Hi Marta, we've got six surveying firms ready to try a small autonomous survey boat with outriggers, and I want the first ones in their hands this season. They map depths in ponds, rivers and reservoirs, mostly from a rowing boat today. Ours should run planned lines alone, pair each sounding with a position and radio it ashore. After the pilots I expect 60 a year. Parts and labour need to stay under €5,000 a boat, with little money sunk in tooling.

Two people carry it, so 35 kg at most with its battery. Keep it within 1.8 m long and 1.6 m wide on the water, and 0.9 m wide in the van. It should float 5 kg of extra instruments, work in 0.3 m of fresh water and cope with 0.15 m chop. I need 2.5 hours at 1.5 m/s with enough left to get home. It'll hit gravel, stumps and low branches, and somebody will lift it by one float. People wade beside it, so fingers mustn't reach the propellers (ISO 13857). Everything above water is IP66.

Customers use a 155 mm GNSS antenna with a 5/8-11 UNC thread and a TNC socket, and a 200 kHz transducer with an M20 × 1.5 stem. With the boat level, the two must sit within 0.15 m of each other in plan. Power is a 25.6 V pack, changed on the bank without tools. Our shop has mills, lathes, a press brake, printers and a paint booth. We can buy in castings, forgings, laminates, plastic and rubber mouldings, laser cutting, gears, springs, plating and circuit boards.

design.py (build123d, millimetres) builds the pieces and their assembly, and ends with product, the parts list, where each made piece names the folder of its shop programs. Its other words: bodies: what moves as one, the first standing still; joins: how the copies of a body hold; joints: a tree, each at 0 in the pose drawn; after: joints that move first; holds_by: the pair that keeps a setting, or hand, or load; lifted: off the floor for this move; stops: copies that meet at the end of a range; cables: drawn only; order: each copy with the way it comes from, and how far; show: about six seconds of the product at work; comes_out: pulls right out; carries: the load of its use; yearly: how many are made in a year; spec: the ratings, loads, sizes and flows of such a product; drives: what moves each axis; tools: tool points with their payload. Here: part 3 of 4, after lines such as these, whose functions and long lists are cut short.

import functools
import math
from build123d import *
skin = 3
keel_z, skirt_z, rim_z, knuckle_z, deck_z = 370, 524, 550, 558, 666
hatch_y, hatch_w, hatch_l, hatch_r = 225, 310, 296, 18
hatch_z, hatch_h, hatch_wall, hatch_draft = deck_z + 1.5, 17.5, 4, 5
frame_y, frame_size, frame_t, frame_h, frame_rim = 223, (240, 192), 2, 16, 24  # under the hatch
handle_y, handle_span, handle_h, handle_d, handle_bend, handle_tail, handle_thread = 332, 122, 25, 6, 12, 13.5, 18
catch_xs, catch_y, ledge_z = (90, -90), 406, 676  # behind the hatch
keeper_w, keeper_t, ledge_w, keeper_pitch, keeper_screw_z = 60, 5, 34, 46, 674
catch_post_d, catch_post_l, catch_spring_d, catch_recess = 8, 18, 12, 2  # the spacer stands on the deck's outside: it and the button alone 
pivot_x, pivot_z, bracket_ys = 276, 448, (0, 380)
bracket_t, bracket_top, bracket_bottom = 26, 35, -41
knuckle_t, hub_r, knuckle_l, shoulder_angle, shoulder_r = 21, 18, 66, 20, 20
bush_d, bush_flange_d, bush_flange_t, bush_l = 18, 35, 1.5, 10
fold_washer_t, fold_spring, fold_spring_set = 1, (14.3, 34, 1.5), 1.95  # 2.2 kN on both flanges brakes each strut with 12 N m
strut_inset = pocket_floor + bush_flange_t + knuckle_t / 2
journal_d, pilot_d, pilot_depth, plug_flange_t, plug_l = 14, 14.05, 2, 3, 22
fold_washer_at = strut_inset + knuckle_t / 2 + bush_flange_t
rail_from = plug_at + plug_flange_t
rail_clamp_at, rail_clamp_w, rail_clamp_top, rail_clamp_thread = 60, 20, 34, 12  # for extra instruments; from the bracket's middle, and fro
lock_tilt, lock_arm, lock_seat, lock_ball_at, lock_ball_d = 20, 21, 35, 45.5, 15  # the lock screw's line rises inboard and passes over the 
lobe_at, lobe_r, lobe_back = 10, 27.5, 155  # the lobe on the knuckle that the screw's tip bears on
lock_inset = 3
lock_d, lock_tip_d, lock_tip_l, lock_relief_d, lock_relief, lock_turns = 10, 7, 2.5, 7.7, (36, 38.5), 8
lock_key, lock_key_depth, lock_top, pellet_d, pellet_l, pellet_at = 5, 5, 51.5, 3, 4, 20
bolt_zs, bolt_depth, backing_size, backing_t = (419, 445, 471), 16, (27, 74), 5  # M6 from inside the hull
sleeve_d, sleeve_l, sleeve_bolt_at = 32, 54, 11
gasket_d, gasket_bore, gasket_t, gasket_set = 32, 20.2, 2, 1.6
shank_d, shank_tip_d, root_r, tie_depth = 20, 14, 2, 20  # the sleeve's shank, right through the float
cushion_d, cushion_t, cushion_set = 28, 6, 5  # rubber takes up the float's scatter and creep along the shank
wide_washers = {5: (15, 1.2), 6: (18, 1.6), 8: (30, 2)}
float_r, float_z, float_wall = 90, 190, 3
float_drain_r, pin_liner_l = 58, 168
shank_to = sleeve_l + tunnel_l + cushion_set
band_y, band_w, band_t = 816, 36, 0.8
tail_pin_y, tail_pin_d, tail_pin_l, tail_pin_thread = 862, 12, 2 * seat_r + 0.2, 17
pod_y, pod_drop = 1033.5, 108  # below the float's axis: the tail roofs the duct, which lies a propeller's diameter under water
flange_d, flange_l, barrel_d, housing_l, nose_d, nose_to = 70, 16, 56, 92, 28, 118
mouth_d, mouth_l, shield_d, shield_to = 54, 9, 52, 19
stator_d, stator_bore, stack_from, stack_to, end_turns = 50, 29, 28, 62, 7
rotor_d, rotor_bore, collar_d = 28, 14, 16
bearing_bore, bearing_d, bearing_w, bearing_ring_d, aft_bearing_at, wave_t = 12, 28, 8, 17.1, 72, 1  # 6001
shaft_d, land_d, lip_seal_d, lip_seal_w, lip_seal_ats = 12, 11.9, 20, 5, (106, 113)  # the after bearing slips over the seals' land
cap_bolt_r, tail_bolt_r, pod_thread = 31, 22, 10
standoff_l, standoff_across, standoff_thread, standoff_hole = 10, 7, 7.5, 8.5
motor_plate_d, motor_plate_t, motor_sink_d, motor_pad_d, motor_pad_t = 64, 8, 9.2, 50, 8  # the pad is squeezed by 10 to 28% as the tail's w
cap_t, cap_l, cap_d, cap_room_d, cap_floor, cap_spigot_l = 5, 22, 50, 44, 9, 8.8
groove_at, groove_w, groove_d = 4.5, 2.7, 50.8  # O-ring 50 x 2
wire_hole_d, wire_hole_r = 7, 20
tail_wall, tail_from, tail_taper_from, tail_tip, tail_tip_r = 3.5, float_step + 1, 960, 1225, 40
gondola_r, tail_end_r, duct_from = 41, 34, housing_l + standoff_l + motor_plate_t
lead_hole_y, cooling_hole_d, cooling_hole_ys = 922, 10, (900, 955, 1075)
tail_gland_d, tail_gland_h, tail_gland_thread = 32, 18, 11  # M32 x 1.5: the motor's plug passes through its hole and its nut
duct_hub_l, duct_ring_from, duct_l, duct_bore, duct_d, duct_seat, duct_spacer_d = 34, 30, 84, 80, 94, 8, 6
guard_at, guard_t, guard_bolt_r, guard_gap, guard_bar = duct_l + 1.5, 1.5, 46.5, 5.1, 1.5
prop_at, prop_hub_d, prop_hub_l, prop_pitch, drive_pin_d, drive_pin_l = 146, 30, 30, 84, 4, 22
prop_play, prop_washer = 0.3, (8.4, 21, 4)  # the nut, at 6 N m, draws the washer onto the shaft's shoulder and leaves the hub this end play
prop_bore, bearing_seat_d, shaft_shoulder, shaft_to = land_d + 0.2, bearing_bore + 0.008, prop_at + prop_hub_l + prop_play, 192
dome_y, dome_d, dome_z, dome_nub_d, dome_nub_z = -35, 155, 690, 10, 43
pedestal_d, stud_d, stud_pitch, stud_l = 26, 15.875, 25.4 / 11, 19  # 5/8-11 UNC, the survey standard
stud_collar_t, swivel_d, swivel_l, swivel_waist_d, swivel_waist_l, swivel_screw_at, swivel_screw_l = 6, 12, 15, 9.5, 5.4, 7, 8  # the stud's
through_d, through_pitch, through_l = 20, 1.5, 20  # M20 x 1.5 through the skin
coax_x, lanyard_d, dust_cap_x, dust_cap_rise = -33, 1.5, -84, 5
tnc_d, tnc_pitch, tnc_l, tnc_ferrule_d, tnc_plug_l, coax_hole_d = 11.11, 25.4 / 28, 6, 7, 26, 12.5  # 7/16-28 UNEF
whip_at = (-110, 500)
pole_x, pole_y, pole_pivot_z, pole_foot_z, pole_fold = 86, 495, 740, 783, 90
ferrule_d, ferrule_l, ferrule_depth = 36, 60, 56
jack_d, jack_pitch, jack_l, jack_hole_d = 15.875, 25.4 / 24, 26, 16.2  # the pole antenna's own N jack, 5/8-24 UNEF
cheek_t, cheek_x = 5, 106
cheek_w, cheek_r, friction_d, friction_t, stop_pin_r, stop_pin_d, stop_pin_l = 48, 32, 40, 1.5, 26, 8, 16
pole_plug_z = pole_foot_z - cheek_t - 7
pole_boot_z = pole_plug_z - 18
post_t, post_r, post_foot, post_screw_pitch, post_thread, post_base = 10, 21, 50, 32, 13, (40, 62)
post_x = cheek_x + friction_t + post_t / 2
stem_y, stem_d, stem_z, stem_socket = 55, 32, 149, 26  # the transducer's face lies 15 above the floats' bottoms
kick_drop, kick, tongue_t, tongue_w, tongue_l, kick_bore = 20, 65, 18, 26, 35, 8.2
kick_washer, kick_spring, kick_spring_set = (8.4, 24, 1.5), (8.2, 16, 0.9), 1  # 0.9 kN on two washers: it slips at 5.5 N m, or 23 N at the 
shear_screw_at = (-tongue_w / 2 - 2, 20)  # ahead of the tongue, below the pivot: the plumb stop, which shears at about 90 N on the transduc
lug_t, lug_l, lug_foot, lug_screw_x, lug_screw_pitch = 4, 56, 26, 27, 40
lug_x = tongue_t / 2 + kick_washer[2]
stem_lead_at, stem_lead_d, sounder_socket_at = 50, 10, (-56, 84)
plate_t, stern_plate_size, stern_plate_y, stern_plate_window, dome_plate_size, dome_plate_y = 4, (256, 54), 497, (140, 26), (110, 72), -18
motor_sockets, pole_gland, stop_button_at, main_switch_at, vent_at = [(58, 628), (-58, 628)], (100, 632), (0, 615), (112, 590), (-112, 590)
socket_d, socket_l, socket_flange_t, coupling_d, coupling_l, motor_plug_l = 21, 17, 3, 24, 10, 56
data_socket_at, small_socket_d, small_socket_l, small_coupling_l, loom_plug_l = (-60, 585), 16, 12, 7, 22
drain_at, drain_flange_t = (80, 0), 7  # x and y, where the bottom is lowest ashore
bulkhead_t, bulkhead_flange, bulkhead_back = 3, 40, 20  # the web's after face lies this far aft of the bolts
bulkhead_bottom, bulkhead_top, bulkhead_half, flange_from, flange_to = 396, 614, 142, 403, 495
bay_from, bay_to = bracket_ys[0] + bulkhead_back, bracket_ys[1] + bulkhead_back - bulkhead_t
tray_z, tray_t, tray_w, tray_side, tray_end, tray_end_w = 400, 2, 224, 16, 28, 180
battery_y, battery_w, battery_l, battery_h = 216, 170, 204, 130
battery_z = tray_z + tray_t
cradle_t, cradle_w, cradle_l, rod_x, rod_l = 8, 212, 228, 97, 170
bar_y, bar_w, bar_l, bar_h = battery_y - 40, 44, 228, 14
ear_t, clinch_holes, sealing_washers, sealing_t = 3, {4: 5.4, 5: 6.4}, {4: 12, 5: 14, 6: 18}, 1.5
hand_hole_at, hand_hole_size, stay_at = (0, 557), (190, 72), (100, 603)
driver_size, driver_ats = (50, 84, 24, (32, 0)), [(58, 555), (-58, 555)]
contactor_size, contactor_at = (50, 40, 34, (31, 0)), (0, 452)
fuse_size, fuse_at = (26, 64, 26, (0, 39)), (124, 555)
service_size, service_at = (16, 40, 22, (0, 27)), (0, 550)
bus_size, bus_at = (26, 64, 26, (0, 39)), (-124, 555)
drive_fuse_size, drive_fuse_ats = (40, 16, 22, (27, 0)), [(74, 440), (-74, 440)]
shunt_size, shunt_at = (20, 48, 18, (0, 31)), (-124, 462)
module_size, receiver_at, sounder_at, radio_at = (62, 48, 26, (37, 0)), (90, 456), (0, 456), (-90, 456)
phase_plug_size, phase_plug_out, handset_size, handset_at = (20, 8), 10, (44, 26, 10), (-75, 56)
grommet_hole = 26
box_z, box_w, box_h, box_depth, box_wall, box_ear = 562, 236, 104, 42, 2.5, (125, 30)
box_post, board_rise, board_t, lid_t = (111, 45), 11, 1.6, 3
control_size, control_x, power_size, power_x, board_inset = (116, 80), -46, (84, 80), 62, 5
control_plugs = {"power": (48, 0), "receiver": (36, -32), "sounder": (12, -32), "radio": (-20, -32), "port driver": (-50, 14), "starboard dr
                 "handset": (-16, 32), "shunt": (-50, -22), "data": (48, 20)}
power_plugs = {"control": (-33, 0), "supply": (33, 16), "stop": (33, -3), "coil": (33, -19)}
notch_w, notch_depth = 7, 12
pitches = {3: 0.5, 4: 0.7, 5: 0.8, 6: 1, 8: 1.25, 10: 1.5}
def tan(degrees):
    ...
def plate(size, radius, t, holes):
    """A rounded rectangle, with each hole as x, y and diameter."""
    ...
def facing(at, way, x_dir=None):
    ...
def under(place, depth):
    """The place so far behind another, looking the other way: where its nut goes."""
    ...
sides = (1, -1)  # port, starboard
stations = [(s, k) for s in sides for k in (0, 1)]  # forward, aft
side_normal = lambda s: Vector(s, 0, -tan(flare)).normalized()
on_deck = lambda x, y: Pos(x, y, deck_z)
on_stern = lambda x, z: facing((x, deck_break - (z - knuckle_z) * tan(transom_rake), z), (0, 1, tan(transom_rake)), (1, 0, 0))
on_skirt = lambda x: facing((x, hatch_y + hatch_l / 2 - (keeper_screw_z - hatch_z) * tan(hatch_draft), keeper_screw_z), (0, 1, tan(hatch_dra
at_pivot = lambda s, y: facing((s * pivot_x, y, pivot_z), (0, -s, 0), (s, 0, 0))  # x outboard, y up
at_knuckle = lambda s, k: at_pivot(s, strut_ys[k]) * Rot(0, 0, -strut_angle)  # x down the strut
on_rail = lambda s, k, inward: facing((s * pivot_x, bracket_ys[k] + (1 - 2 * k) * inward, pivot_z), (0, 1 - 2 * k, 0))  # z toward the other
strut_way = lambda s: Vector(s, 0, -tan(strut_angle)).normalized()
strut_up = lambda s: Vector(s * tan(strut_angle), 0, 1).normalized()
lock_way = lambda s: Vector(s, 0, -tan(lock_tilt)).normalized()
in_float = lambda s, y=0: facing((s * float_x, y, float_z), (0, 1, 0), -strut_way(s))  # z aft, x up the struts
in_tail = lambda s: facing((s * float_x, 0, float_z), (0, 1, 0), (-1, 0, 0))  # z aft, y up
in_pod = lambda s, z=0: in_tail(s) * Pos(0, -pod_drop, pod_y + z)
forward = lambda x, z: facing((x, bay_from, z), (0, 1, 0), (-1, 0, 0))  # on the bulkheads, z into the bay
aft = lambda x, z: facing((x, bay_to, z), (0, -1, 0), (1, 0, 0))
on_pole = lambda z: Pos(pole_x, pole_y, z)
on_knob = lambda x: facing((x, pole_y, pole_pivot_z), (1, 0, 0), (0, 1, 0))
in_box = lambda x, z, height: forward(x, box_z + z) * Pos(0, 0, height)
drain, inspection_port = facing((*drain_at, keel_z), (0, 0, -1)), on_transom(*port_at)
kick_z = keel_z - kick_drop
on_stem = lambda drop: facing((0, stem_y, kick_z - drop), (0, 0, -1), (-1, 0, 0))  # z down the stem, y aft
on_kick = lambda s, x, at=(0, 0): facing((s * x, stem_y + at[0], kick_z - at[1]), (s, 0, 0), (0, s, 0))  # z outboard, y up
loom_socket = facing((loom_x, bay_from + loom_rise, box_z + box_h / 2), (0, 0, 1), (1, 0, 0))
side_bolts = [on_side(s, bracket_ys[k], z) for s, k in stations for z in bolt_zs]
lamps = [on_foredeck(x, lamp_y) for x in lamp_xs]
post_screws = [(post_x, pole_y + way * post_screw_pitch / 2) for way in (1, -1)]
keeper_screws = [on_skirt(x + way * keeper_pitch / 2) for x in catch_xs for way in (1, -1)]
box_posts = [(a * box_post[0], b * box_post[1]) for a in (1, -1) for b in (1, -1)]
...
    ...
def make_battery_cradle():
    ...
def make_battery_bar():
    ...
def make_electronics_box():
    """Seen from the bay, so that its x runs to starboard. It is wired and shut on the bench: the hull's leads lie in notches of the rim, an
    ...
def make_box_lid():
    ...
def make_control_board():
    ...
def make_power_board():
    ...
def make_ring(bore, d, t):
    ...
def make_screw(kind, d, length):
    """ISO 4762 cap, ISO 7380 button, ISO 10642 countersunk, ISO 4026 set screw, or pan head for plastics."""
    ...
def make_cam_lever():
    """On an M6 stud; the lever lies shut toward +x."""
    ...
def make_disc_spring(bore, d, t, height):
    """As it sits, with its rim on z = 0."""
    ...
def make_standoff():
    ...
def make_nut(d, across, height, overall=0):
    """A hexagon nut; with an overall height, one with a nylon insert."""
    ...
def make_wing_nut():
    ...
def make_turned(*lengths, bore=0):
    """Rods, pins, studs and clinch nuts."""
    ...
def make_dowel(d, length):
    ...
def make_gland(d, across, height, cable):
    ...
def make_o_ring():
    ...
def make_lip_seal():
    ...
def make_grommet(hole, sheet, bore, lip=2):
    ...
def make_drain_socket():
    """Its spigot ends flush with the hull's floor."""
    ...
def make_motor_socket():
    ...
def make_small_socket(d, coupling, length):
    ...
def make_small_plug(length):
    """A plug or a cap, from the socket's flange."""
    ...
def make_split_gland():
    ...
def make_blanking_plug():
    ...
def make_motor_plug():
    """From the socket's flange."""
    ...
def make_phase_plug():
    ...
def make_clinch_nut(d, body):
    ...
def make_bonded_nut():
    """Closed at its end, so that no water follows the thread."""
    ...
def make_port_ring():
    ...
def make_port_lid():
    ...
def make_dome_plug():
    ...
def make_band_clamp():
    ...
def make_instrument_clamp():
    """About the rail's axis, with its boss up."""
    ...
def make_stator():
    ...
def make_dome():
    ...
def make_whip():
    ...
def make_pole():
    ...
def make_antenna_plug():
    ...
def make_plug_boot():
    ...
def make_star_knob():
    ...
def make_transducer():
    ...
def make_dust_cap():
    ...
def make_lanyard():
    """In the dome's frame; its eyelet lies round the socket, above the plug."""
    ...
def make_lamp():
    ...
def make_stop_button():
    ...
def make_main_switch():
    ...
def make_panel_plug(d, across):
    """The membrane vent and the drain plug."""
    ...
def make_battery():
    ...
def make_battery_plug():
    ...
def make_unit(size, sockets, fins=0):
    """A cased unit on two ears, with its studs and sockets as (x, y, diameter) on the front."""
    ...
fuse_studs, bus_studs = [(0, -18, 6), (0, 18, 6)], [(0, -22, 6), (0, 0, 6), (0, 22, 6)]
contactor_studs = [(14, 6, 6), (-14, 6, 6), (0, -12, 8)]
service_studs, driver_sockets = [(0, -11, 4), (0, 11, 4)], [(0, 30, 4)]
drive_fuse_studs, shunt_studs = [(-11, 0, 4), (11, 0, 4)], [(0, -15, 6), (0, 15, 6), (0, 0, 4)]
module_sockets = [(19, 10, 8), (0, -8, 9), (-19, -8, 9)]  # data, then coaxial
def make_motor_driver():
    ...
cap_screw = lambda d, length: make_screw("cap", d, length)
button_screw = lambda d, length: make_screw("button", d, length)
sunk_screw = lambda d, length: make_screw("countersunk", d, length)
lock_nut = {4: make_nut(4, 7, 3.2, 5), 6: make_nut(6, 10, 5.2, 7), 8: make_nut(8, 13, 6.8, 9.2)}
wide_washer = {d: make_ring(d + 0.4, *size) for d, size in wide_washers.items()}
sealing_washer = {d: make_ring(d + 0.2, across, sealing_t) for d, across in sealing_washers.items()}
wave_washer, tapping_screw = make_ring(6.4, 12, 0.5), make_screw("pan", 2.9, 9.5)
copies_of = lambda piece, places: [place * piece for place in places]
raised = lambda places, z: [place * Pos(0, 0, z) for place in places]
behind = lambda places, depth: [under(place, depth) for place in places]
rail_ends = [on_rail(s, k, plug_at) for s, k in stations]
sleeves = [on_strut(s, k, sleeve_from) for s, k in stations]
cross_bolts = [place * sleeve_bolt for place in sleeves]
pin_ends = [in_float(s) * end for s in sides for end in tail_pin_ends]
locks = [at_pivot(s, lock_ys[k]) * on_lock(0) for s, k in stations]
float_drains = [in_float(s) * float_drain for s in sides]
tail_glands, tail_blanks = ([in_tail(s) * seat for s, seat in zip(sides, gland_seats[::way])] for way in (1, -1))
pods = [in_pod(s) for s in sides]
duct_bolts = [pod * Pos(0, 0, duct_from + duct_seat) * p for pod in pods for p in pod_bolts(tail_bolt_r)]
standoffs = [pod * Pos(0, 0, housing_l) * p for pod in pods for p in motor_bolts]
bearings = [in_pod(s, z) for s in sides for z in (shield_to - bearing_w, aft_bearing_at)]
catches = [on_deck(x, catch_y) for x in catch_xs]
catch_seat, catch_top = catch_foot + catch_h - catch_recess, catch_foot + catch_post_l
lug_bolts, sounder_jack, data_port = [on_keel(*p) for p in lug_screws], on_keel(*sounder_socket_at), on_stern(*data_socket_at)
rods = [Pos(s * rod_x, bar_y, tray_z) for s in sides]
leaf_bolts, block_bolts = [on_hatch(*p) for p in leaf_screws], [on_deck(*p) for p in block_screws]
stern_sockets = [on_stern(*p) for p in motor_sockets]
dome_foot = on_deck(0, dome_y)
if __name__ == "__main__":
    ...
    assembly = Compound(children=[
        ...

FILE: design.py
        *copies_of(lock_nut[4], behind(leaf_bolts, hatch_wall + sealing_t) + behind(block_bolts, skin + sealing_t)),  # Hinge nut
        *copies_of(make_keeper(), [Pos(x, hatch_y + hatch_l / 2, hatch_z) for x in catch_xs]),  # Keeper
        *copies_of(sunk_screw(4, 12), raised(keeper_screws, keeper_t)),  # Keeper screw
        under(on_skirt(0), hatch_wall) * make_keeper_bar(),  # Keeper bar-1
        *copies_of(make_turn_button(), raised(catches, catch_foot)),  # Turn button
        *copies_of(make_ring(5.3, catch_post_d, catch_post_l), raised(catches, catch_foot)),  # Button spacer
        *copies_of(wide_washer[5], catches + raised(catches, catch_top)),  # Button washer
        *copies_of(make_ring(catch_post_d + 0.5, catch_spring_d, catch_top - catch_seat), raised(catches, catch_seat)),  # Button spring
        *copies_of(button_screw(5, 35), raised(catches, catch_top + catch_foot)),  # Button screw
        under(on_deck(0, catch_y), skin) * make_catch_plate(),  # Catch plate-1
        *copies_of(make_bonded_nut(), behind(catches + lug_bolts, skin + plate_t)),  # Bonded nut

        *copies_of(make_bracket(), [at_pivot(1, bracket_ys[1]), at_pivot(-1, bracket_ys[0])]),  # Bracket
        *copies_of(make_mirrored_bracket(), [at_pivot(1, bracket_ys[0]), at_pivot(-1, bracket_ys[1])]),  # Mirrored bracket
        *copies_of(make_root(), [at_pivot(s, bracket_ys[k]) for s, k in stations]),  # Root
        *copies_of(make_backing_bar(), behind(side_bolts[1::3], skin + bulkhead_t)),  # Backing bar
        *copies_of(cap_screw(6, 25), behind(side_bolts, skin + bulkhead_t + backing_t)),  # Bracket bolt
        *copies_of(make_rail(), [on_rail(s, 0, rail_from) for s in sides]),  # Rail
        *copies_of(make_instrument_clamp(), [at_pivot(s, bracket_ys[k] + (1 - 2 * k) * rail_clamp_at) for s, k in stations]),  # Instrument clamp
        *copies_of(make_rail_plug(), rail_ends),  # Rail plug
        *copies_of(sunk_screw(8, 30), [under(on_rail(s, k, 0), bracket_t / 2) for s, k in stations]),  # Rail screw
        *copies_of(make_lock_screw(), locks),  # Lock screw
        *copies_of(make_turned(-pellet_l, (pellet_d + 0.09, 0)), [place * pellet_seat for place in locks]),  # Lock pellet
        *copies_of(make_ring(journal_d + 0.2, bush_flange_d, fold_washer_t), [on_rail(s, k, fold_washer_at) for s, k in stations]),  # Fold washer
        *copies_of(make_disc_spring(*fold_spring, fold_spring_set), raised(rail_ends, -fold_spring_set)),  # Fold spring
        *copies_of(make_bush(), [on_rail(s, k, strut_inset) * Rot(turn, 0, 0) * Pos(0, 0, -knuckle_t / 2) for s, k in stations for turn in (0, 180)]),  # Bush
        *copies_of(make_strut(), [at_knuckle(s, k) for s, k in stations]),  # Strut
        *copies_of(make_sleeve(), sleeves),  # Sleeve
        *copies_of(make_cam_lever(), cross_bolts),  # Cross bolt
        *copies_of(lock_nut[6], behind(cross_bolts, sleeve_d)),  # Cross nut
        *copies_of(make_ring(shank_tip_d + 1, cushion_d, cushion_t), raised(sleeves, shank_to - cushion_t)),  # Cushion ring
        *copies_of(wide_washer[8], raised(sleeves, shank_to)),  # Tie washer
        *copies_of(button_screw(8, 20), raised(sleeves, shank_to + wide_washers[8][1])),  # Tie screw
        *copies_of(make_float(), [in_float(s) for s in sides]),  # Float
        *copies_of(make_shank_liner(), raised(sleeves, sleeve_l)),  # Shank liner
        *copies_of(make_pin_liner(), behind(pin_ends[::2], (tail_pin_l - pin_liner_l) / 2)),  # Pin liner
        *copies_of(make_drain_socket(), float_drains),  # Float socket

        *copies_of(make_tail(), [in_tail(s) for s in sides]),  # Tail
        *copies_of(make_band_clamp(), [in_float(s, band_y - band_w / 2) * Rot(0, 0, -90 * s) for s in sides]),  # Band clamp
        *copies_of(make_tail_pin(), behind(pin_ends[::2], 0)),  # Tail pin
        *copies_of(wide_washer[6], pin_ends),  # Tail washer
        *copies_of(button_screw(6, 16), raised(pin_ends, wide_washers[6][1])),  # Tail screw
        *copies_of(make_split_gland(), tail_glands),  # Tail gland
        *copies_of(make_blanking_plug(), tail_blanks),  # Blanking plug
        *copies_of(make_nut(tail_gland_d, 38, 6), behind(tail_glands + tail_blanks, tail_wall)),  # Gland nut
        *copies_of(make_standoff(), standoffs),  # Motor standoff
        *copies_of(make_motor_pad(), raised(pods, housing_l)),  # Motor pad
        *copies_of(make_motor_plate(), raised(pods, housing_l + standoff_l)),  # Motor plate
        *copies_of(sunk_screw(4, 14), raised(standoffs, standoff_l + motor_plate_t - 0.1)),  # Motor screw
        *copies_of(make_duct(), raised(pods, duct_from)),  # Duct
        *copies_of(make_ring(4.3, duct_spacer_d, duct_seat), behind(duct_bolts, 0)),  # Duct spacer
        *copies_of(make_ring(4.3, 9, 0.8), duct_bolts),  # Duct washer
        *copies_of(cap_screw(4, 16), raised(duct_bolts, 0.8)),  # Duct screw
        *copies_of(make_guard(), raised(pods, duct_from + guard_at)),  # Guard
        *copies_of(tapping_screw, [pod * Pos(0, 0, duct_from + guard_at + guard_t) * p for pod in pods for p in pod_bolts(guard_bolt_r)]),  # Guard screw
        *copies_of(make_motor_housing(), pods),  # Motor housing
        *copies_of(make_stator(), pods),  # Stator
        *copies_of(make_end_shield(), raised(pods, mouth_l)),  # End shield
        *copies_of(make_turned(mouth_l - shield_to, (wire_hole_d + 0.2, 0), (wire_hole_d + 2, 1), bore=5), [pod * Pos(*p, shield_to) for pod in pods for p in wire_holes]),  # Wire bush
        *copies_of(make_motor_cap(), pods),  # Motor cap
        *copies_of(make_o_ring(), raised(pods, groove_at)),  # O-ring

        *copies_of(cap_screw(4, 12), [under(pod * p, cap_t) for pod in pods for p in pod_bolts(cap_bolt_r)]),  # Cap screw
        *copies_of(make_gland(16, 19, 25, 10), behind(pods, cap_l)),  # Lead gland
        *copies_of(make_ring(bearing_ring_d + 0.1, bearing_d, bearing_w), bearings),  # Bearing outer ring
        *copies_of(make_ring(bearing_bore, bearing_ring_d, bearing_w), bearings),  # Bearing inner ring
        *copies_of(make_ring(22, bearing_d - 0.4, wave_t), raised(pods, wave_to - wave_t)),  # Bearing spring
        *copies_of(make_lip_seal(), [in_pod(s, z) for s in sides for z in lip_seal_ats]),  # Lip seal
        *copies_of(make_shaft(), pods),  # Shaft
        *copies_of(make_ring(rotor_bore, rotor_d, stack_to - stack_from), raised(pods, stack_from)),  # Rotor
        *copies_of(make_dowel(drive_pin_d, drive_pin_l), [pod * facing((-drive_pin_l / 2, 0, drive_pin_at), (1, 0, 0)) for pod in pods]),  # Drive pin
        in_pod(1, prop_at) * make_propeller(),  # Propeller-1
        in_pod(-1, prop_at) * make_mirrored_propeller(),  # Mirrored propeller-1
        *copies_of(make_ring(*prop_washer), raised(pods, shaft_shoulder)),  # Propeller washer
        *copies_of(lock_nut[8], raised(pods, shaft_shoulder + prop_washer[2])),  # Propeller nut

        dome_foot * Pos(0, 0, gasket_set) * make_pedestal(),  # Pedestal-1
        Pos(0, dome_y, dome_z - stud_collar_t) * make_dome_stud(),  # Dome stud-1
        dome_foot * Pos(0, 0, gasket_set) * swivel_screw * Pos(0, 0, swivel_screw_l - (pedestal_d - swivel_waist_d) / 2) * make_screw("set", 5, swivel_screw_l),  # Dome screw-1
        Pos(0, dome_plate_y, deck_z - skin - plate_t) * make_dome_plate(),  # Dome plate-1
        *copies_of(make_gasket(), [dome_foot, on_stem(kick_z - stem_z - gasket_t)]),  # Gasket
        Pos(0, dome_y, dome_z) * make_dome(),  # Dome-1
        Pos(coax_x, dome_y, dome_z) * make_dome_plug(),  # Dome plug-1
        on_deck(coax_x, dome_y) * make_grommet(coax_hole_d, skin, tnc_ferrule_d - 0.8, lip=1),  # Deck grommet-1
        Pos(dust_cap_x, dome_y, dome_z + dust_cap_rise) * Rot(0, 90, 0) * make_dust_cap(),  # Dust cap-1
        Pos(0, dome_y, dome_z) * make_lanyard(),  # Lanyard-1
        on_stem(0) * make_sounder_stem(),  # Sounder stem-1
        on_stem(0) * stem_lead_hole * make_turned(-6, (stem_lead_d + 0.5, 0), (stem_lead_d + 3, 2), bore=5),  # Stem grommet-1
        *copies_of(make_stem_lug(), [on_kick(s, lug_x) for s in sides]),  # Stem lug
        *copies_of(button_screw(5, 20), raised(lug_bolts, lug_t)),  # Lug screw
        *copies_of(make_ring(*kick_washer), [on_kick(s, tongue_t / 2) for s in sides]),  # Kick washer
        *copies_of(make_disc_spring(*kick_spring, kick_spring_set), [on_kick(s, lug_x + lug_t) for s in sides]),  # Kick spring
        on_kick(-1, lug_x + lug_t + kick_spring_set) * button_screw(8, 45),  # Kick bolt-1
        on_kick(1, lug_x + lug_t + kick_spring_set) * lock_nut[8],  # Kick nut-1
        on_kick(-1, lug_x + lug_t, shear_screw_at) * button_screw(4, 35),  # Shear screw-1
        on_kick(1, lug_x + lug_t, shear_screw_at) * lock_nut[4],  # Shear nut-1
        sounder_jack * make_small_socket(12, tnc_d, tnc_l),  # Sounder socket-1
        under(sounder_jack, -socket_flange_t) * make_dome_plug(),  # Sounder plug-1
        Pos(0, stem_y, stem_z) * make_stem_fairing(),  # Stem fairing-1
        on_stem(kick_z - stem_z) * make_transducer(),  # Transducer-1
        Pos(0, 0, keel_z + skin) * make_stem_plate(),  # Stem plate-1
        under(dome_foot, skin + plate_t) * make_nut(20, 30, 10),  # Stem nut-1
        on_stern(*pole_gland) * make_gland(12, 15, 22, 6),  # Coax gland-1
        *copies_of(make_lamp(), lamps),  # Lamp
        *copies_of(make_nut(8, 11, 3), behind(lamps, skin)),  # Lamp nut
        Pos(0, stern_plate_y, deck_z - skin - plate_t) * make_stern_plate(),  # Stern plate-1
        on_deck(*whip_at) * make_whip(),  # Whip-1
        on_knob(post_x - post_t / 2) * make_pole_post(),  # Pole post-1
        on_deck(post_x, pole_y) * make_post_base(),  # Post base-1
        *copies_of(sealing_washer[5], [under(on_deck(*p), skin + plate_t) for p in post_screws]),  # Post washer
        *copies_of(cap_screw(5, 25), [under(on_deck(*p), skin + plate_t + sealing_t) for p in post_screws]),  # Post screw
        on_knob(post_x + post_t / 2 - stop_pin_l) * Pos(*stop_pin_at) * make_dowel(stop_pin_d, stop_pin_l),  # Stop pin-1
        on_knob(cheek_x) * make_friction_washer(),  # Friction washer-1
        on_knob(cheek_x) * Rot(0, 180, 0) * make_pole_bracket(),  # Pole bracket-1
        under(on_knob(cheek_x), cheek_t) * button_screw(6, 25),  # Pivot stud-1
        on_knob(post_x + post_t / 2) * make_star_knob(),  # Star knob-1
        on_pole(pole_foot_z) * make_pole_socket(),  # Pole socket-1
        on_pole(pole_foot_z + ferrule_l - ferrule_depth) * make_pole(),  # Pole-1
        on_pole(pole_foot_z - cheek_t) * Rot(180, 0, 30) * make_nut(jack_d, 19, 6),  # Pole nut-1
        on_pole(pole_plug_z) * make_antenna_plug(),  # Antenna plug-1
        on_pole(pole_boot_z) * make_plug_boot(),  # Plug boot-1
        on_stern(*stop_button_at) * make_stop_button(),  # Stop button-1
        on_stern(*main_switch_at) * make_main_switch(),  # Main switch-1
        on_stern(*vent_at) * make_panel_plug(12, 17),  # Vent-1
        *copies_of(make_motor_socket(), stern_sockets),  # Motor socket
        *copies_of(make_nut(socket_d, 25, 4), behind(stern_sockets, skin)),  # Socket nut
        *copies_of(make_motor_plug(), raised(stern_sockets, socket_flange_t)),  # Motor plug
        data_port * make_small_socket(small_socket_d, small_socket_d, small_coupling_l),  # Data socket-1
        data_port * Pos(0, 0, socket_flange_t) * make_small_plug(small_coupling_l + 3),  # Data cap-1
        drain * make_drain_socket(),  # Drain socket-1
        *copies_of(make_panel_plug(16, 22), raised([drain, *float_drains], drain_flange_t)),  # Drain plug
        inspection_port * make_port_ring(),  # Port ring-1
        inspection_port * make_port_lid(),  # Port lid-1
        *copies_of(make_nut(12, 15, 5), behind([on_stern(*pole_gland), on_stern(*vent_at), sounder_jack], skin)),  # Small panel nut
        *copies_of(make_nut(16, 20, 5), [under(on_deck(*whip_at), skin + plate_t), under(data_port, skin), under(loom_socket, box_wall)]),  # Panel nut
        *copies_of(make_nut(22, 27, 5), [under(on_stern(*stop_button_at), skin), on_stern(*main_switch_at)]),  # Switch nut

        Pos(0, bay_from, 0) * Location(Plane.XZ) * make_forward_bulkhead(),  # Forward bulkhead-1
        Pos(0, bay_to + bulkhead_t, 0) * Location(Plane.XZ) * make_aft_bulkhead(),  # Aft bulkhead-1
        *copies_of(make_clinch_nut(4, 7.9), behind(unit_screws, bulkhead_t)),  # Clinch nut
        *copies_of(button_screw(4, 10), raised(unit_screws, ear_t)),  # Unit screw
        Pos(*sounder_socket_at, battery_z) * make_grommet(grommet_hole, tray_t, grommet_hole - 5),  # Tray grommet-1
        Pos(0, tray_y, tray_z) * make_battery_tray(),  # Battery tray-1
        *copies_of(button_screw(5, 12), raised(tray_bolts + stem_plate_bolts, tray_t)),  # Tray screw
        *copies_of(make_clinch_nut(5, 8.7), behind(tray_bolts, bulkhead_t) + behind(stem_plate_bolts, bulkhead_t + plate_t)),  # Tray nut
        Pos(0, battery_y, battery_z) * make_battery_cradle(),  # Battery cradle-1
        *copies_of(make_turned(-rod_l, (6, 0)), raised(rods, rod_l - 9)),  # Battery rod
        *copies_of(lock_nut[6], behind(rods, 0) + raised(rods, tray_t + cradle_t)),  # Rod nut
        Pos(0, battery_y, battery_z) * make_battery(),  # Battery-1
        Pos(0, battery_y + 65, battery_z + battery_h + 12) * make_battery_plug(),  # Battery plug-1
        Pos(0, bar_y, battery_z + battery_h) * make_battery_bar(),  # Battery bar-1
        *copies_of(wave_washer, raised(rods, 2 * tray_t + battery_h)),  # Wing nut washer
        *copies_of(make_wing_nut(), raised(rods, 2 * tray_t + battery_h + 0.5)),  # Wing nut
        *copies_of(make_motor_driver(), [aft(*p) for p in driver_ats]),  # Motor driver
        *copies_of(make_phase_plug(), [aft(*p) * phase_socket for p in driver_ats]),  # Phase plug
        aft(*contactor_at) * make_unit(contactor_size, contactor_studs),  # Contactor-1
        aft(*fuse_at) * make_unit(fuse_size, fuse_studs),  # Fuse holder-1
        aft(*service_at) * make_unit(service_size, service_studs),  # Service fuse-1
        aft(*bus_at) * make_unit(bus_size, bus_studs),  # Negative bus-1
        *copies_of(make_unit(drive_fuse_size, drive_fuse_studs), [aft(*p) for p in drive_fuse_ats]),  # Drive fuse
        aft(*shunt_at) * make_unit(shunt_size, shunt_studs),  # Shunt-1
        forward(*receiver_at) * make_unit(module_size, module_sockets),  # GNSS receiver-1
        forward(*sounder_at) * make_unit(module_size, module_sockets[:2]),  # Echo sounder-1
        forward(*radio_at) * make_unit(module_size, module_sockets[:2]),  # Radio modem-1
        under(on_deck(*handset_at), skin) * plate(handset_size[:2], 3, handset_size[2], []),  # Handset receiver-1
        in_box(0, 0, 0) * make_electronics_box(),  # Electronics box-1
        loom_socket * make_small_socket(small_socket_d, small_socket_d, small_coupling_l),  # Loom socket-1
        loom_socket * Pos(0, 0, socket_flange_t) * make_small_plug(loom_plug_l),  # Loom plug-1
        in_box(control_x, 0, board_rise) * make_control_board(),  # Control board-1
        in_box(power_x, 0, board_rise) * make_power_board(),  # Power board-1
        *copies_of(tapping_screw, [in_box(x, z, board_rise + board_t) for x, z in board_screws]),  # Board screw
        in_box(0, 0, box_depth) * make_box_lid(),  # Box lid-1
        *copies_of(make_screw("pan", 2.9, 13), [in_box(x, z, box_depth + lid_t) for x, z in box_posts]),  # Tapping screw
    ])


# ================================================================ the product
def named(piece, *numbers):
    return [f"{piece}-{n}" for n in numbers]


def share(piece, count, n):
    """The nth lot of so many copies."""
    return named(piece, *range(count * (n - 1) + 1, count * n + 1))


def put(copies, way, travel):
    way = way.z_axis.direction if isinstance(way, Location) else Vector(way).normalized()
    return {"put": [copies] if isinstance(copies, str) else copies, "from": tuple(way), "travel": travel}


def group(name, first, *further):
    return {"group": name, "steps": [{"put": [first]}, *further]}


def lead(d, finish, *corners, body="hull", radius=0):
    """A cable from point to point, its corners rounded. A point is x, y, z, with a body's name before it from where that body carries the cable."""
    bodies, points = [], []
    for corner in corners:
        body, corner = corner if isinstance(corner, tuple) and isinstance(corner[0], str) else (body, corner)
        bodies.append(body)
        points.append(corner.position if isinstance(corner, Location) else Vector(corner))
    runs = [b - a for a, b in zip(points, points[1:])]
    wanted = [0, *((radius or 3.6 * d) * tan(into.get_angle(out) / 2) for into, out in zip(runs, runs[1:])), 0]
    room = [run.length / max(a + b, run.length) for run, a, b in zip(runs, wanted, wanted[1:])]
    through = [[bodies[0], points[0], runs[0]]]
    for k, (into, out) in enumerate(zip(runs, runs[1:]), 1):
        leg = wanted[k] * min(room[k - 1], room[k])
        through += [[bodies[k], points[k] - into.normalized() * leg, into], [bodies[k], points[k] + out.normalized() * leg, out]]
    through.append([bodies[-1], points[-1], runs[-1]])
    kept = [step for step, following in zip(through, through[1:]) if (step[1] - following[1]).length > 1] + through[-1:]
    return {"d": d, "finish": finish, "through": [[name, tuple(at), tuple(way.normalized())] for name, at, way in kept]}


def thread(male, d, pitch, start, end):
    return {"male": male, "d": d, "pitch": pitch, "from": start if isinstance(start, tuple) else (0, 0, start), "to": end if isinstance(end, tuple) else (0, 0, end)}


def made(folder, material, finish, *threads, **more):
    return {"folder": folder, "material": material, "finish": finish, **({"threads": list(threads)} if threads else {}), **more}


def bought(name, finish="stainless steel", material=None, grams=None, *threads, **more):
    return {"bought": name, "finish": finish, **({"material": material, "grams": grams} if material else {}), **({"threads": list(threads)} if threads else {}), **more}


X, Y, Z = Vector(1, 0, 0), Vector(0, 1, 0), Vector(0, 0, 1)
side_names = {1: "port", -1: "starboard"}
lock_names = [f"{side_names[s]} {('forward', 'aft')[k]} lock" for s, k in stations]
bracket_names = ["Mirrored bracket-1", "Bracket-1", "Bracket-2", "Mirrored bracket-2"]
propeller_names = ["Propeller-1", "Mirrored propeller-1"]
each_side, each_station = list(enumerate(sides, 1)), list(enumerate(stations, 1))
unit_numbers = range(1, len(unit_screws) + 1)
forward_numbers, aft_numbers = unit_numbers[:len(forward_screws)], unit_numbers[len(forward_screws):]
forward_nuts, aft_nuts = (named("Clinch nut", *numbers) + share("Tray nut", 2, n) for n, numbers in enumerate((forward_numbers, aft_numbers), 1))
stem_plate_nuts, lug_nuts = share("Tray nut", 2, 3), named("Bonded nut", 3, 4, 5, 6)
bar_stock, sheet_stock, stainless, white, red, black = "aluminium 6061-T6", "aluminium 5052-H32", "stainless steel 316", "white plastic", "#e0283c plastic", "black plastic"


def frame_steps(n, s):
    """A side frame is built on its rail, and goes to the hull as one."""
    legs, fitting, bolting = [], [], []
    for k, along in enumerate((-Y, Y)):
        i = 2 * n - 1 + k
        legs.append(group(f"leg {i}", f"Strut-{i}", put(f"Bush-{2 * i - 1}", along, 14), put(f"Bush-{2 * i}", -along, 14)))
        legs.append(group(f"lock {i}", f"Lock screw-{i}", put(f"Lock pellet-{i}", at_pivot(s, 0) * on_lock(0) * pellet_seat, 8)))
        fitting += [put(f"Instrument clamp-{i}", along, 60), *(put(f"{piece}-{i}", along, 35) for piece in ("Rail plug", "Fold spring", "Fold washer")), put(f"@leg {i}", along, 35), put(bracket_names[i - 1], along, 40), put(f"Rail screw-{i}", along, 35),
                    put(f"@lock {i}", lock_way(s), 30), put(f"Root-{i}", -X * s, 60)]
        bolting += [put(f"Backing bar-{i}", -side_normal(s), 10), put(share("Bracket bolt", 3, i), -side_normal(s), 30)]
    return [*legs, group(f"frame {n}", f"Rail-{n}", *fitting), put(f"@frame {n}", side_normal(s), 40), *bolting]


def float_steps(n, s):
    """The motor stands nose up on a cranked post, and the tail is lowered over it until the standoffs show in their holes. The finished float slides onto its two struts."""
    fore, after, down_strut, across = 2 * n - 1, 2 * n, strut_way(s), strut_up(s)
    gland, blank = (in_tail(s) * seat for seat in gland_seats[::s])
    ring = lambda i: [f"Bearing inner ring-{i}", f"Bearing outer ring-{i}"]
    return [group(f"rotor {n}", f"Shaft-{n}", put(f"Rotor-{n}", -Y, 60), put(ring(fore), -Y, 15), put(ring(after), Y, 125)),
            group(f"shield {n}", f"End shield-{n}", put(share("Wire bush", 3, n), Y, 15)),
            group(f"cap {n}", f"Motor cap-{n}", {"put": [f"O-ring-{n}"], "in_place": "opened"}, put(f"Lead gland-{n}", -Y, 15)),
            group(f"motor {n}", f"Motor housing-{n}", put(f"Stator-{n}", -Y, 80), put(f"Bearing spring-{n}", -Y, 90), put(f"@rotor {n}", -Y, 195), put(f"@shield {n}", -Y, 25),
                  put(f"@cap {n}", -Y, 15), put(share("Cap screw", 4, n), -Y, 15), put(f"Lip seal-{fore}", Y, 90), put(f"Lip seal-{after}", Y, 90), put(f"Drive pin-{n}", X, 22),
                  put(share("Motor standoff", 4, n), Y, 30), put(f"Motor pad-{n}", Y, 105)),
            group(f"thruster {n}", f"@motor {n}", {"put": [f"Tail-{n}"], "path": [(0, 60, 0), (0, 36, -7), (0, 0, 7 - pod_drop), (0, 360, 0)]},
                  put(f"Motor plate-{n}", Y, 110), put(share("Motor screw", 4, n), Y, 20),
                  *through_panel(f"Tail gland-{n}", f"Gland nut-{n}", gland, 15), *through_panel(f"Blanking plug-{n}", f"Gland nut-{n + 2}", blank, 15),
                  put(f"Duct-{n}", Y, 110), *(put(share(piece, 4, n), Y, 30) for piece in ("Duct spacer", "Duct washer", "Duct screw")),
                  put(propeller_names[n - 1], Y, 70), put(f"Propeller washer-{n}", Y, 30), put(f"Propeller nut-{n}", Y, 30),
                  put(f"Guard-{n}", Y, 10), put(share("Guard screw", 4, n), Y, 15), put(f"Band clamp-{n}", -Y, 45)),
            group(f"float {n}", f"Float-{n}", put(share("Shank liner", 2, n), -down_strut, 220), put(f"Pin liner-{n}", -down_strut, 180), put(f"Float socket-{n}", Y, 10), put(f"Drain plug-{n + 1}", Y, 15),
                  put(share("Sleeve", 2, n), -down_strut, 230),
                  put(share("Cushion ring", 2, n), down_strut, 20), put(share("Tie washer", 2, n), down_strut, 20), put(share("Tie screw", 2, n), down_strut, 25),
                  put(f"@thruster {n}", Y, 100), put(f"Tail pin-{n}", -down_strut, 190),
                  *(put(f"{piece}-{i}", way, 20) for i, way in ((fore, -down_strut), (after, down_strut)) for piece in ("Tail washer", "Tail screw"))),
            put(f"@float {n}", down_strut, 50), put(share("Cross bolt", 2, n), across, 45), put(share("Cross nut", 2, n), -across, 15)]


def through_panel(piece, nut, place, travel=40):
    return [put(piece, place, travel), put(nut, under(place, 0), travel)]


def plug_on(name):
    """Where a lead leaves its plug on a board, and where it turns under the box's lid."""
    middle, (x, z) = (control_x, control_plugs[name]) if name in control_plugs else (power_x, power_plugs[name])
    return [in_box(middle + x, z, height).position for height in (board_rise + board_t, box_depth - notch_depth / 2)]


def stud_on(place, size, stud):
    return (place * Pos(stud[0], stud[1], size[2] + 8)).position


def out_to(point, y):
    return Vector(point.X, y, point.Z)


def data_lead(name, module):
    foot, turn = plug_on(name)
    level, socket = box_z - box_h / 2 - 14, stud_on(forward(*module), module_size, module_sockets[0])
    return lead(3, "grey rubber", foot, turn, (turn.X, turn.Y, level), (socket.X, data_y, level - 10), out_to(socket, data_y), socket)


def loom_pin(name, height):
    """Where a lead lies in the loom's socket and plug, so high over the box's top."""
    return (loom_socket * Pos(*loom_pins[name], height)).position


def pigtail(name, drop):
    """Inside the box, from a board to the back of the loom's socket."""
    foot, turn = plug_on(name)
    end = loom_pin(name, -small_socket_l)
    return lead(3, "grey rubber", foot, out_to(turn, end.Y), end - Z * drop, end)


def deck_lead(d, name, *further):
    return lead(d, "grey rubber", loom_pin(name, loom_top), loom_pin(name, loom_top + 16), *further)


def lamp_wires(name, place):
    end = place * Pos(0, 0, -14)
    start, turn = loom_pin(name, loom_top), loom_pin(name, loom_top + 9)
    way = [start, turn, out_to(turn, bay_from + 8), over_bulkhead(turn.X, 0) - Z * 4, Vector(end.position.X, -80, bulkhead_top + 2), (end * Pos(0, 0, -22)).position, end.position]
    return [lead(1.5, colour, *(point + X * aside for point in way)) for colour, aside in (("red rubber", 1), ("black rubber", -1))]


def drive_leads(s, at, *feed):
    """From the contactor to one side's fuse, and from that to its driver."""
    fed, fused = (stud_on(aft(*at), drive_fuse_size, stud) + Y * 3 for stud in drive_fuse_studs[::s])
    return [lead(5, "red rubber", *feed, fed - X * 2 * s), lead(5, "red rubber", fused + Z * 2, fused + Z * 22, driver_in(46 * s, 26), driver_in(46 * s))]


def side_lead(d, finish, name, x, *further, rise=0):
    """From a board, out of the box's end and aft beside the battery."""
    foot, turn = (p + Z * rise for p in plug_on(name))
    return lead(d, finish, foot, turn, (x, turn.Y, turn.Z), *further)


def motor_leads(n, s, *hanging):
    """From the driver's plug to the stern socket, and from the thruster's plug to its windings."""
    socket, pod, float_body_name = on_stern(*motor_sockets[n - 1]), in_pod(s), f"{side_names[s]} outrigger"
    top = (aft(*driver_ats[n - 1]) * phase_socket).position + Z * phase_plug_out
    entry, split, plug_end = in_float(s, lead_hole_y), cap_floor - cap_l, socket_flange_t + motor_plug_l
    return [lead(10, "black rubber", top, top + Z * 38, socket * Pos(0, 0, -50), socket * Pos(0, 0, -socket_l)),
            lead(10, "black rubber", socket * Pos(0, 0, plug_end), socket * Pos(0, 0, plug_end + 25), *hanging, (float_body_name, entry * Pos(float_r + 50, 0, 0)), entry * Pos(float_r + 16, 0, 0),
                 entry * Pos(float_r - 18, 0, 0), entry * Pos(10, 0, 0), in_pod(s, lead_hole_y - pod_y), in_pod(s, -cap_l - 25), in_pod(s, split), radius=120),
            *(lead(3, colour, pod * Pos(0.15 * x, 0.15 * y, split), pod * Pos(0.15 * x, 0.15 * y, split + 8), pod * Pos(x, y, 1), pod * Pos(x, y, stack_from - end_turns), body=float_body_name)
              for (x, y), colour in zip(wire_holes, ("yellow rubber", "green rubber", "blue rubber")))]


fuse_in, fuse_out = (stud_on(aft(*fuse_at), fuse_size, stud) for stud in fuse_studs)
service_in, service_out = (stud_on(aft(*service_at), service_size, stud) for stud in service_studs)
bus_low, bus_middle, bus_high = (stud_on(aft(*bus_at), bus_size, stud) for stud in bus_studs)
shunt_in, shunt_out, shunt_sense = (stud_on(aft(*shunt_at), shunt_size, stud) for stud in shunt_studs)
contactor_in, contactor_out, contactor_coil = (stud_on(aft(*contactor_at), contactor_size, stud) for stud in contactor_studs)
port_signal, starboard_signal = (stud_on(aft(*at), driver_size, driver_sockets[0]) for at in driver_ats)
dome_socket, pole_socket, sounder_socket, radio_socket = (stud_on(forward(*at), module_size, module_sockets[k]) for at, k in ((receiver_at, 1), (receiver_at, 2), (sounder_at, 1), (radio_at, 1)))
switch_in, switch_out = (on_stern(*main_switch_at) * Pos(s * 12, 0, -skin - 42) for s in sides)
stop_contacts = on_stern(*stop_button_at) * Pos(0, 0, -36)
data_contacts = on_stern(*data_socket_at) * Pos(0, 0, -small_socket_l)
under_keel = lambda drop: Vector(*sounder_socket_at, keel_z - drop)
loom_top = socket_flange_t + loom_plug_l
loom_pins = {"port lamp": (1.5, -5), "starboard lamp": (-3.5, -2), "handset": (-4, 1.5), "stop": (4.5, -1), "data": (1, 4.5)}
battery_out = lambda x: Vector(x, battery_y + 91, battery_z + battery_h + 12)
driver_in = lambda x, drop=0: Vector(x, bay_to - 12, driver_ats[0][1] - driver_size[1] / 2 - drop)
over_bulkhead = lambda x, y: Vector(x, y, bulkhead_top + 14)
stay_top, stay_foot = frame_seat * under(stay_eyes[0], frame_t), aft(*stay_at)
loom_y, coax_y, data_y = 334, 82, 70  # the planes in which leads cross the bay, aft and forward of the battery

product = {
    "name": "Autonomous survey boat with outriggers",
    "yearly": 60,
    "pieces": {
        "Hull": made("hull", "ASA", white),
        "Deck": made("deck", "ASA", white),
        "Hatch": made("hatch", "ASA", white),
        "Hatch frame": made("hatch_frame", sheet_stock, "aluminium"),
        "Hatch seal": made("hatch_seal", "foam", "black rubber"),
        "Handle": made("handle", stainless, "stainless steel", *(thread(True, 6, 1, (s * handle_span / 2, 0, -handle_tail), (s * handle_span / 2, 0, handle_thread - handle_tail)) for s in sides)),
        "Hinge block": made("hinge_block", "PA12", white),
        "Hinge leaf": made("hinge_leaf", "PA12", white),
        "Keeper": made("keeper", "PA12", white),
        "Keeper bar": made("keeper_bar", stainless, "stainless steel"),
        "Catch plate": made("catch_plate", sheet_stock, "aluminium"),
        "Turn button": made("turn_button", "PA12", white),
        **{piece: made(folder, bar_stock, "aluminium", thread(False, lock_d, pitches[lock_d], *(tuple(on_lock(hand * lock_inset, along).position) for along in (lock_seat, lobe_at))))
           for piece, folder, hand in (("Bracket", "bracket", 1), ("Mirrored bracket", "mirrored_bracket", -1))},
        "Root": made("root", "PA12", white),
        "Backing bar": made("backing_bar", sheet_stock, "aluminium"),
        "Rail": made("rail", bar_stock, "aluminium"),
        "Rail plug": made("rail_plug", bar_stock, "aluminium"),
        "Lock screw": made("lock_screw", stainless, "stainless steel", thread(True, lock_d, pitches[lock_d], lobe_at + lock_tip_l, lock_relief[0])),
        "Bush": made("bush", "acetal (POM)", black),
        "Strut": made("strut", bar_stock, "aluminium"),
        "Sleeve": made("sleeve", bar_stock, "#6e6a6c paint"),
        "Gasket": made("gasket", "rubber EPDM", "black rubber"),
        "Float": made("float", "HDPE", red),
        "Shank liner": made("shank_liner", "HDPE", black),
        "Pin liner": made("pin_liner", "HDPE", black),
        "Tail": made("tail", "HDPE", red),
        "Tail pin": made("tail_pin", bar_stock, "aluminium"),
        "Motor plate": made("motor_plate", bar_stock, "aluminium"),
        "Motor pad": made("motor_pad", "rubber EPDM", "black rubber"),
        "Duct": made("duct", "PA12", red),
        "Guard": made("guard", stainless, "stainless steel"),
        "Propeller": made("propeller", "PA12", black),
        "Mirrored propeller": made("mirrored_propeller", "PA12", black),
        "Motor housing": made("motor_housing", bar_stock, "aluminium"),
        "End shield": made("end_shield", bar_stock, "aluminium"),
        "Motor cap": made("motor_cap", bar_stock, "aluminium"),
        "Shaft": made("shaft", stainless, "stainless steel"),
        "Pedestal": made("pedestal", bar_stock, "black paint"),
        "Dome stud": made("dome_stud", stainless, "stainless steel", thread(True, stud_d, stud_pitch, stud_relief[1], stud_collar_t + stud_l)),
        "Sounder stem": made("sounder_stem", bar_stock, "#6e6a6c paint"),
        "Stem fairing": made("stem_fairing", "PA12", "#6e6a6c plastic"),
        "Stem plate": made("stem_plate", sheet_stock, "aluminium"),
        "Stem lug": made("stem_lug", sheet_stock, "aluminium"),
        "Dome plate": made("dome_plate", sheet_stock, "aluminium"),
        "Stern plate": made("stern_plate", sheet_stock, "aluminium"),
        "Post base": made("post_base", sheet_stock, "white paint"),
        "Pole post": made("pole_post", bar_stock, "white paint"),
        "Pole bracket": made("pole_bracket", stainless, "stainless steel"),
        "Friction washer": made("friction_washer", "rubber EPDM", "black rubber"),
        "Pole socket": made("pole_socket", bar_stock, "aluminium"),
        "Forward bulkhead": made("forward_bulkhead", sheet_stock, "aluminium"),
        "Aft bulkhead": made("aft_bulkhead", sheet_stock, "aluminium"),
        "Battery tray": made("battery_tray", sheet_stock, "aluminium"),
        "Battery cradle": made("battery_cradle", "PP", black),
        "Battery bar": made("battery_bar", sheet_stock, "aluminium"),
        "Electronics box": made("electronics_box", "PA12", "grey plastic"),
        "Box lid": made("box_lid", "acrylic", "clear"),
        "Control board": made("control_board", "FR4", "green plastic"),
        "Power board": made("power_board", "FR4", "green plastic"),

        # The boat is for fresh water. ISO and DIN fasteners are A4 stainless. A thread with no lock nut or spring washer is set with thread locker, which is no piece here
        "Frame bond": bought("elastic polyurethane marine adhesive, 40 Shore A", white, "rubber PU", 23),
        "Handle foot": bought("ISO4035 M6"), "Handle nut": bought("ISO7040 M6"),
        "Keeper screw": bought("ISO10642 M4x12"), "Leaf screw": bought("ISO10642 M4x20"), "Block screw": bought("ISO10642 M4x30"), "Hinge nut": bought("ISO10511 M4"),
        **{piece: bought(f"bonded sealing washer M{d} x {sealing_washers[d]}, stainless and EPDM", "stainless steel", stainless, 1) for piece, d in (("Hinge washer", 4), ("Post washer", 5), ("Handle washer", 6))},
        **{piece: bought("torque hinge insert 8 mm, knurled, 0.9 N m", "stainless steel", stainless, 3) for piece in ("Hinge cartridge", "Hinge shaft")},
        "Tapping screw": bought("TAPPING 2.9x13"), "Board screw": bought("TAPPING 2.9x9.5"), "Guard screw": bought("TAPPING 2.9x9.5"),
        "Button spring": bought("multi-turn wave spring 8.5 x 12, 8 high when free, 1.5 solid, 40 N at 3.7", "stainless steel", "stainless spring steel 301", 0.6),
        "Button screw": bought("ISO7380 M5x35"), "Button spacer": bought("round spacer 5.3 x 8 x 18", "stainless steel", stainless, 4),
        "Button washer": bought("wide washer ISO 7093, 5.4 x 15 x 1.2", "stainless steel", stainless, 1.5),
        "Bonded nut": bought("blind bonding nut M5 on a 23 mm base", "stainless steel", stainless, 8, thread(False, 5, 0.8, 0, 12)),
        "Bracket bolt": bought("ISO4762 M6x25"), "Rail screw": bought("ISO10642 M8x30"),
        "Instrument clamp": bought("hinged tube clamp 40 mm with an M6 boss", "aluminium", bar_stock, 35, thread(False, 6, 1, (0, rail_clamp_top, 0), (0, rail_clamp_top - rail_clamp_thread, 0))),
        "Lock pellet": bought("nylon thread-locking pellet 3 x 4", white, "PA6", 0.03),
        "Fold spring": bought("disc spring washer 14.3 x 34 x 1.5, 2.55 high when free, 2200 N at 1.95", "stainless steel", "stainless spring steel 301", 9),
        "Fold washer": bought("shim washer 14.2 x 35 x 1", "stainless steel", stainless, 6),
        "Cross bolt": bought("quick-release cam lever with a stainless stud M6 x 40", "aluminium", bar_stock, 19, thread(True, 6, 1, -20, -40)),
        "Cross nut": bought("ISO7040 M6"), "Tie screw": bought("ISO7380 M8x20"), "Tail screw": bought("ISO7380 M6x16"),
        "Tie washer": bought("wide washer 8.4 x 30 x 2", "stainless steel", stainless, 10), "Tail washer": bought("wide washer ISO 7093, 6.4 x 18 x 1.6", "stainless steel", stainless, 3),
        "Cushion ring": bought("rubber washer 15 x 28 x 6, EPDM", "black rubber", "rubber EPDM", 3),
        "Band clamp": bought("band clamp 180 x 36, stainless", "stainless steel", stainless, 140),
        "Duct screw": bought("ISO4762 M4x16"), "Duct washer": bought("ISO7089 M4"), "Cap screw": bought("ISO4762 M4x12"), "O-ring": bought("ORING 50x2", "black rubber"),
        "Lead gland": bought("GLAND M16", black), "Coax gland": bought("GLAND M12", black),

        "Tail gland": bought("split cable gland M32 x 1.5 with strain relief, for a 10 mm lead with its plug on", "grey plastic", "PA6", 22, thread(True, tail_gland_d, 1.5, 0, -tail_gland_thread)),
        "Blanking plug": bought("blanking plug M32 x 1.5", red, "PA6", 6, thread(True, tail_gland_d, 1.5, 0, -tail_gland_thread)),
        "Gland nut": bought("panel nut M32 x 1.5", black, "PA6", 3, thread(False, tail_gland_d, 1.5, 0, 6)),
        "Float socket": bought("spin-weld boss M16 x 1.5", red, "HDPE", 4, thread(False, 16, 1.5, drain_flange_t, -float_wall)),
        "Motor screw": bought("ISO10642 M4x14"), "Duct spacer": bought("round spacer 4.3 x 6 x 8", "stainless steel", stainless, 0.9),
        "Motor standoff": bought("hexagon standoff M4 x 10, male and female", "stainless steel", stainless, 3,
                                 thread(True, 4, 0.7, 0, -standoff_thread), thread(False, 4, 0.7, standoff_l, standoff_l - standoff_thread)),
        "Stator": bought("frameless brushless motor 50 x 34, 24 V 350 W, 0.065 N m/A", "copper", "electrical steel M270-35A", 330),
        "Rotor": bought("frameless brushless motor 50 x 34, 24 V 350 W, 0.065 N m/A", "blackened steel", "steel C45", 115),
        **{piece: bought("sealed stainless ball bearing 6001-2RS, 12 x 28 x 8", "stainless steel", "stainless steel 420", grams) for piece, grams in (("Bearing outer ring", 15), ("Bearing inner ring", 6))},
        "Bearing spring": bought("wave spring washer 22 x 27.6 for a 6001 bearing, 60 N at 1 mm", "stainless steel", "stainless spring steel 301", 1),
        "Lip seal": bought("shaft lip seal 12 x 20 x 5, NBR, stainless spring", "black rubber", "rubber NBR", 2),  # the room between each pair is packed with waterproof grease
        "Drive pin": bought("ISO2338 4x22"), "Propeller washer": bought("thick washer DIN 7349, 8.4 x 21 x 4", "stainless steel", stainless, 9), "Propeller nut": bought("ISO7040 M8"),
        "Lug screw": bought("ISO7380 M5x20"), "Kick bolt": bought("ISO7380 M8x45"), "Kick nut": bought("ISO7040 M8"), "Shear nut": bought("ISO10511 M4"),
        "Kick washer": bought("friction washer 8.4 x 24 x 1.5", black, "phenolic laminate", 1),
        "Kick spring": bought("disc spring washer 8.2 x 16 x 0.9, 1.25 high when free, 900 N at 1", "stainless steel", "stainless spring steel 301", 1),
        "Shear screw": bought("nylon screw M4 x 35", black, "PA6", 0.5, thread(True, 4, 0.7, 0, -35)),
        "Stem grommet": bought("slit push-in grommet for a 10 mm hole and a 5 mm lead", "black rubber", "rubber EPDM", 1),
        "Sounder socket": bought("TNC bulkhead socket, IP67, with its gasket", "nickel", "brass C360", 14, thread(True, 12, 1.5, 0, -small_socket_l), thread(True, tnc_d, tnc_pitch, socket_flange_t, socket_flange_t + tnc_l)),
        "Sounder plug": bought("TNC plug for 5 mm coaxial cable, IP67", "nickel", "brass C360", 14, thread(False, tnc_d, tnc_pitch, 0, -tnc_l)),
        # Antennas, transducer, battery and cased units are bought whole and drawn solid; each has the grams of such a unit
        "Dome": bought("GNSS survey antenna 155 mm, 5/8-11 UNC, TNC", white, "ASA", 400, thread(False, stud_d, stud_pitch, 0, stud_l + 2), thread(True, tnc_d, tnc_pitch, (coax_x, 0, -tnc_l), (coax_x, 0, 0))),
        "Dome plug": bought("TNC plug for 5 mm coaxial cable", "nickel", "brass C360", 14, thread(False, tnc_d, tnc_pitch, 0, -tnc_l)),
        "Deck grommet": bought("sealing grommet for a 12.5 mm hole in 3 mm sheet", "black rubber", "rubber EPDM", 1),
        "Dust cap": bought("TNC dust cap on a wire lanyard", "black rubber", "rubber EPDM", 3),
        "Lanyard": bought("TNC dust cap on a wire lanyard", "stainless steel", stainless, 1),
        "Transducer": bought("echo sounder transducer 200 kHz, M20 x 1.5 stem", black, "PVC", 150, thread(True, through_d, through_pitch, -gasket_set, 2 - stem_socket - gasket_set)),
        "Stem nut": bought("ISO4035 M20x1.5"), "Pole nut": bought("panel nut 5/8-24 UNEF for an N jack", "nickel", "brass C360", 6, thread(False, jack_d, jack_pitch, 0, 6)),
        "Lamp": bought("panel indicator LED 8 mm, 5 V 0.1 W, IP67", "stainless steel", stainless, 6, thread(True, 8, 0.75, 0, -14)),
        "Lamp nut": bought("panel nut M8 x 0.75", "stainless steel", stainless, 1, thread(False, 8, 0.75, 0, 3)),
        "Whip": bought("whip antenna 433 MHz on a deck mount, 50 ohm, needing no ground plane", black, "PA6", 190, thread(True, 16, 1.5, 0, -18)),
        "Dome screw": bought("ISO4026 M5x8"), "Post screw": bought("ISO4762 M5x25"), "Stop pin": bought("ISO2338 8x16"), "Pivot stud": bought("ISO7380 M6x25"),
        "Star knob": bought("star knob 56 mm, M6 bush", black, "PA6-GF30", 40, thread(False, 6, 1, 0, 16)),
        "Pole": bought("glass-fibre collinear antenna 18 x 600, 50 ohm, with a bulkhead N jack", "#23282a plastic", "PBT-GF30", 170, thread(True, jack_d, jack_pitch, ferrule_depth - ferrule_l, -jack_l)),
        "Antenna plug": bought("N plug for 5 mm coaxial cable", "nickel", "brass C360", 30, thread(False, jack_d, jack_pitch, 0, -10)),
        "Plug boot": bought("sealing boot for a coaxial plug", "#d8c040 plastic", "rubber EPDM", 8),
        "Stop button": bought("emergency stop button 22 mm, normally closed, 24 V 3 A, IP67", "red plastic", "PA6", 45, thread(True, 22, 1.5, 0, -12)),
        "Main switch": bought("battery isolator switch 32 V 100 A, IP67", black, "PA6-GF30", 110, thread(True, 22, 1.5, 0, 10)),
        "Vent": bought("membrane vent M12 x 1.5", black, "PA6", 3, thread(True, 12, 1.5, 0, -10)),
        "Motor socket": bought("keyed three-pole panel socket 30 A, IP68, with its gasket", black, "PA6-GF30", 18, thread(True, socket_d, 1, 0, -12),
                               thread(True, coupling_d, 1.5, socket_flange_t, socket_flange_t + coupling_l)),
        "Socket nut": bought("panel nut M21 x 1", black, "PA6", 2, thread(False, socket_d, 1, 0, 4)),
        "Motor plug": bought("keyed three-pole cable plug 30 A, IP68, with a coupling ring", black, "PA6-GF30", 30, thread(False, coupling_d, 1.5, 1, coupling_l)),
        "Phase plug": bought("keyed three-pole plug 60 A", "yellow plastic", "PA6", 6),
        **{piece: bought(name, black, "PA6-GF30", 8, thread(True, small_socket_d, 1.5, 0, -small_socket_l), thread(True, small_socket_d, 1, socket_flange_t, socket_flange_t + small_coupling_l))
           for piece, name in (("Data socket", "USB-C panel socket M16, IP67, with its gasket and a four-core device lead"), ("Loom socket", "keyed 14-pole panel socket M16, 3 A"))},
        "Data cap": bought("sealing screw cap for a panel socket M16", black, "PA6", 2, thread(False, small_socket_d, 1, 0, small_coupling_l)),
        "Loom plug": bought("keyed 14-pole cable plug, 3 A, with a coupling ring", black, "PA6-GF30", 10, thread(False, small_socket_d, 1, 0, small_coupling_l)),
        "Drain socket": bought("flanged drain socket M16 x 1.5", white, "ASA", 5, thread(False, 16, 1.5, drain_flange_t, -skin)),
        "Drain plug": bought("drain plug M16 x 1.5 with O-ring", black, "PA6", 6, thread(True, 16, 1.5, 0, -10)),
        "Port ring": bought("screw-in inspection port 100 mm with its lid and seal", white, "ASA", 70, thread(False, 100, 4, 4, -14)),
        "Port lid": bought("screw-in inspection port 100 mm with its lid and seal", white, "ASA", 60, thread(True, 100, 4, 4, -10)),
        "Small panel nut": bought("panel nut M12 x 1.5", black, "PA6", 1, thread(False, 12, 1.5, 0, 5)),
        "Panel nut": bought("panel nut M16 x 1.5", black, "PA6", 1, thread(False, 16, 1.5, 0, 5)),
        "Switch nut": bought("panel nut M22 x 1.5", black, "PA6", 2, thread(False, 22, 1.5, 0, 5)),
        "Clinch nut": bought("CLINCH M4"), "Unit screw": bought("ISO7380 M4x10"), "Tray screw": bought("ISO7380 M5x12"), "Tray nut": bought("CLINCH M5"),
        "Tray grommet": bought("grommet for a 26 mm hole in 2 mm sheet", "black rubber", "rubber EPDM", 3),
        "Wire bush": bought("insulating bush 5 x 7 x 10 with a collar", "white plastic", "silicone", 0.3),
        "Battery rod": bought("ROD M6x170"), "Rod nut": bought("ISO7040 M6"), "Wing nut": bought("DIN315 M6"), "Wing nut washer": bought("DIN137 M6"),
        "Battery": bought("LiFePO4 battery 25.6 V 32 Ah, 60 A, with protection board, thermistor and carrying handle", "#28508c plastic", "ABS", 6500),
        "Battery plug": bought("keyed two-pole battery plug 60 A", "yellow plastic", "PA6", 25),
        "Motor driver": bought("reversible brushless motor controller 24 V 35 A, sensorless, with a set current limit, stall cut-out and serial telemetry", "aluminium", bar_stock, 160),
        "Contactor": bought("DC contactor 100 A, coil 24 V 4 W", black, "PBT-GF30", 190),
        "Fuse holder": bought("MIDI fuse holder with 60 A fuse", "red plastic", "PA6-GF30", 60),
        "Service fuse": bought("blade fuse holder with 5 A fuse", "red plastic", "PA6-GF30", 15),
        "Drive fuse": bought("blade fuse holder with 20 A fuse", "red plastic", "PA6-GF30", 15),
        "Shunt": bought("current shunt 100 A 75 mV on an insulating base", black, "PA6-GF30", 60),
        "Negative bus": bought("bus bar 100 A with three studs", black, "PA6-GF30", 70),
        "GNSS receiver": bought("RTK GNSS receiver with correction radio, 5 V 2 W", "aluminium", bar_stock, 110),
        "Echo sounder": bought("echo sounder module 200 kHz, 12 V 3 W, RS-232", "aluminium", bar_stock, 120),
        "Radio modem": bought("radio modem 433 MHz, 5 V 2 W", "aluminium", bar_stock, 90),
        "Handset receiver": bought("remote-control receiver 868 MHz with its own antenna, 5 V 0.5 W, serial", black, "ABS", 12),
    },
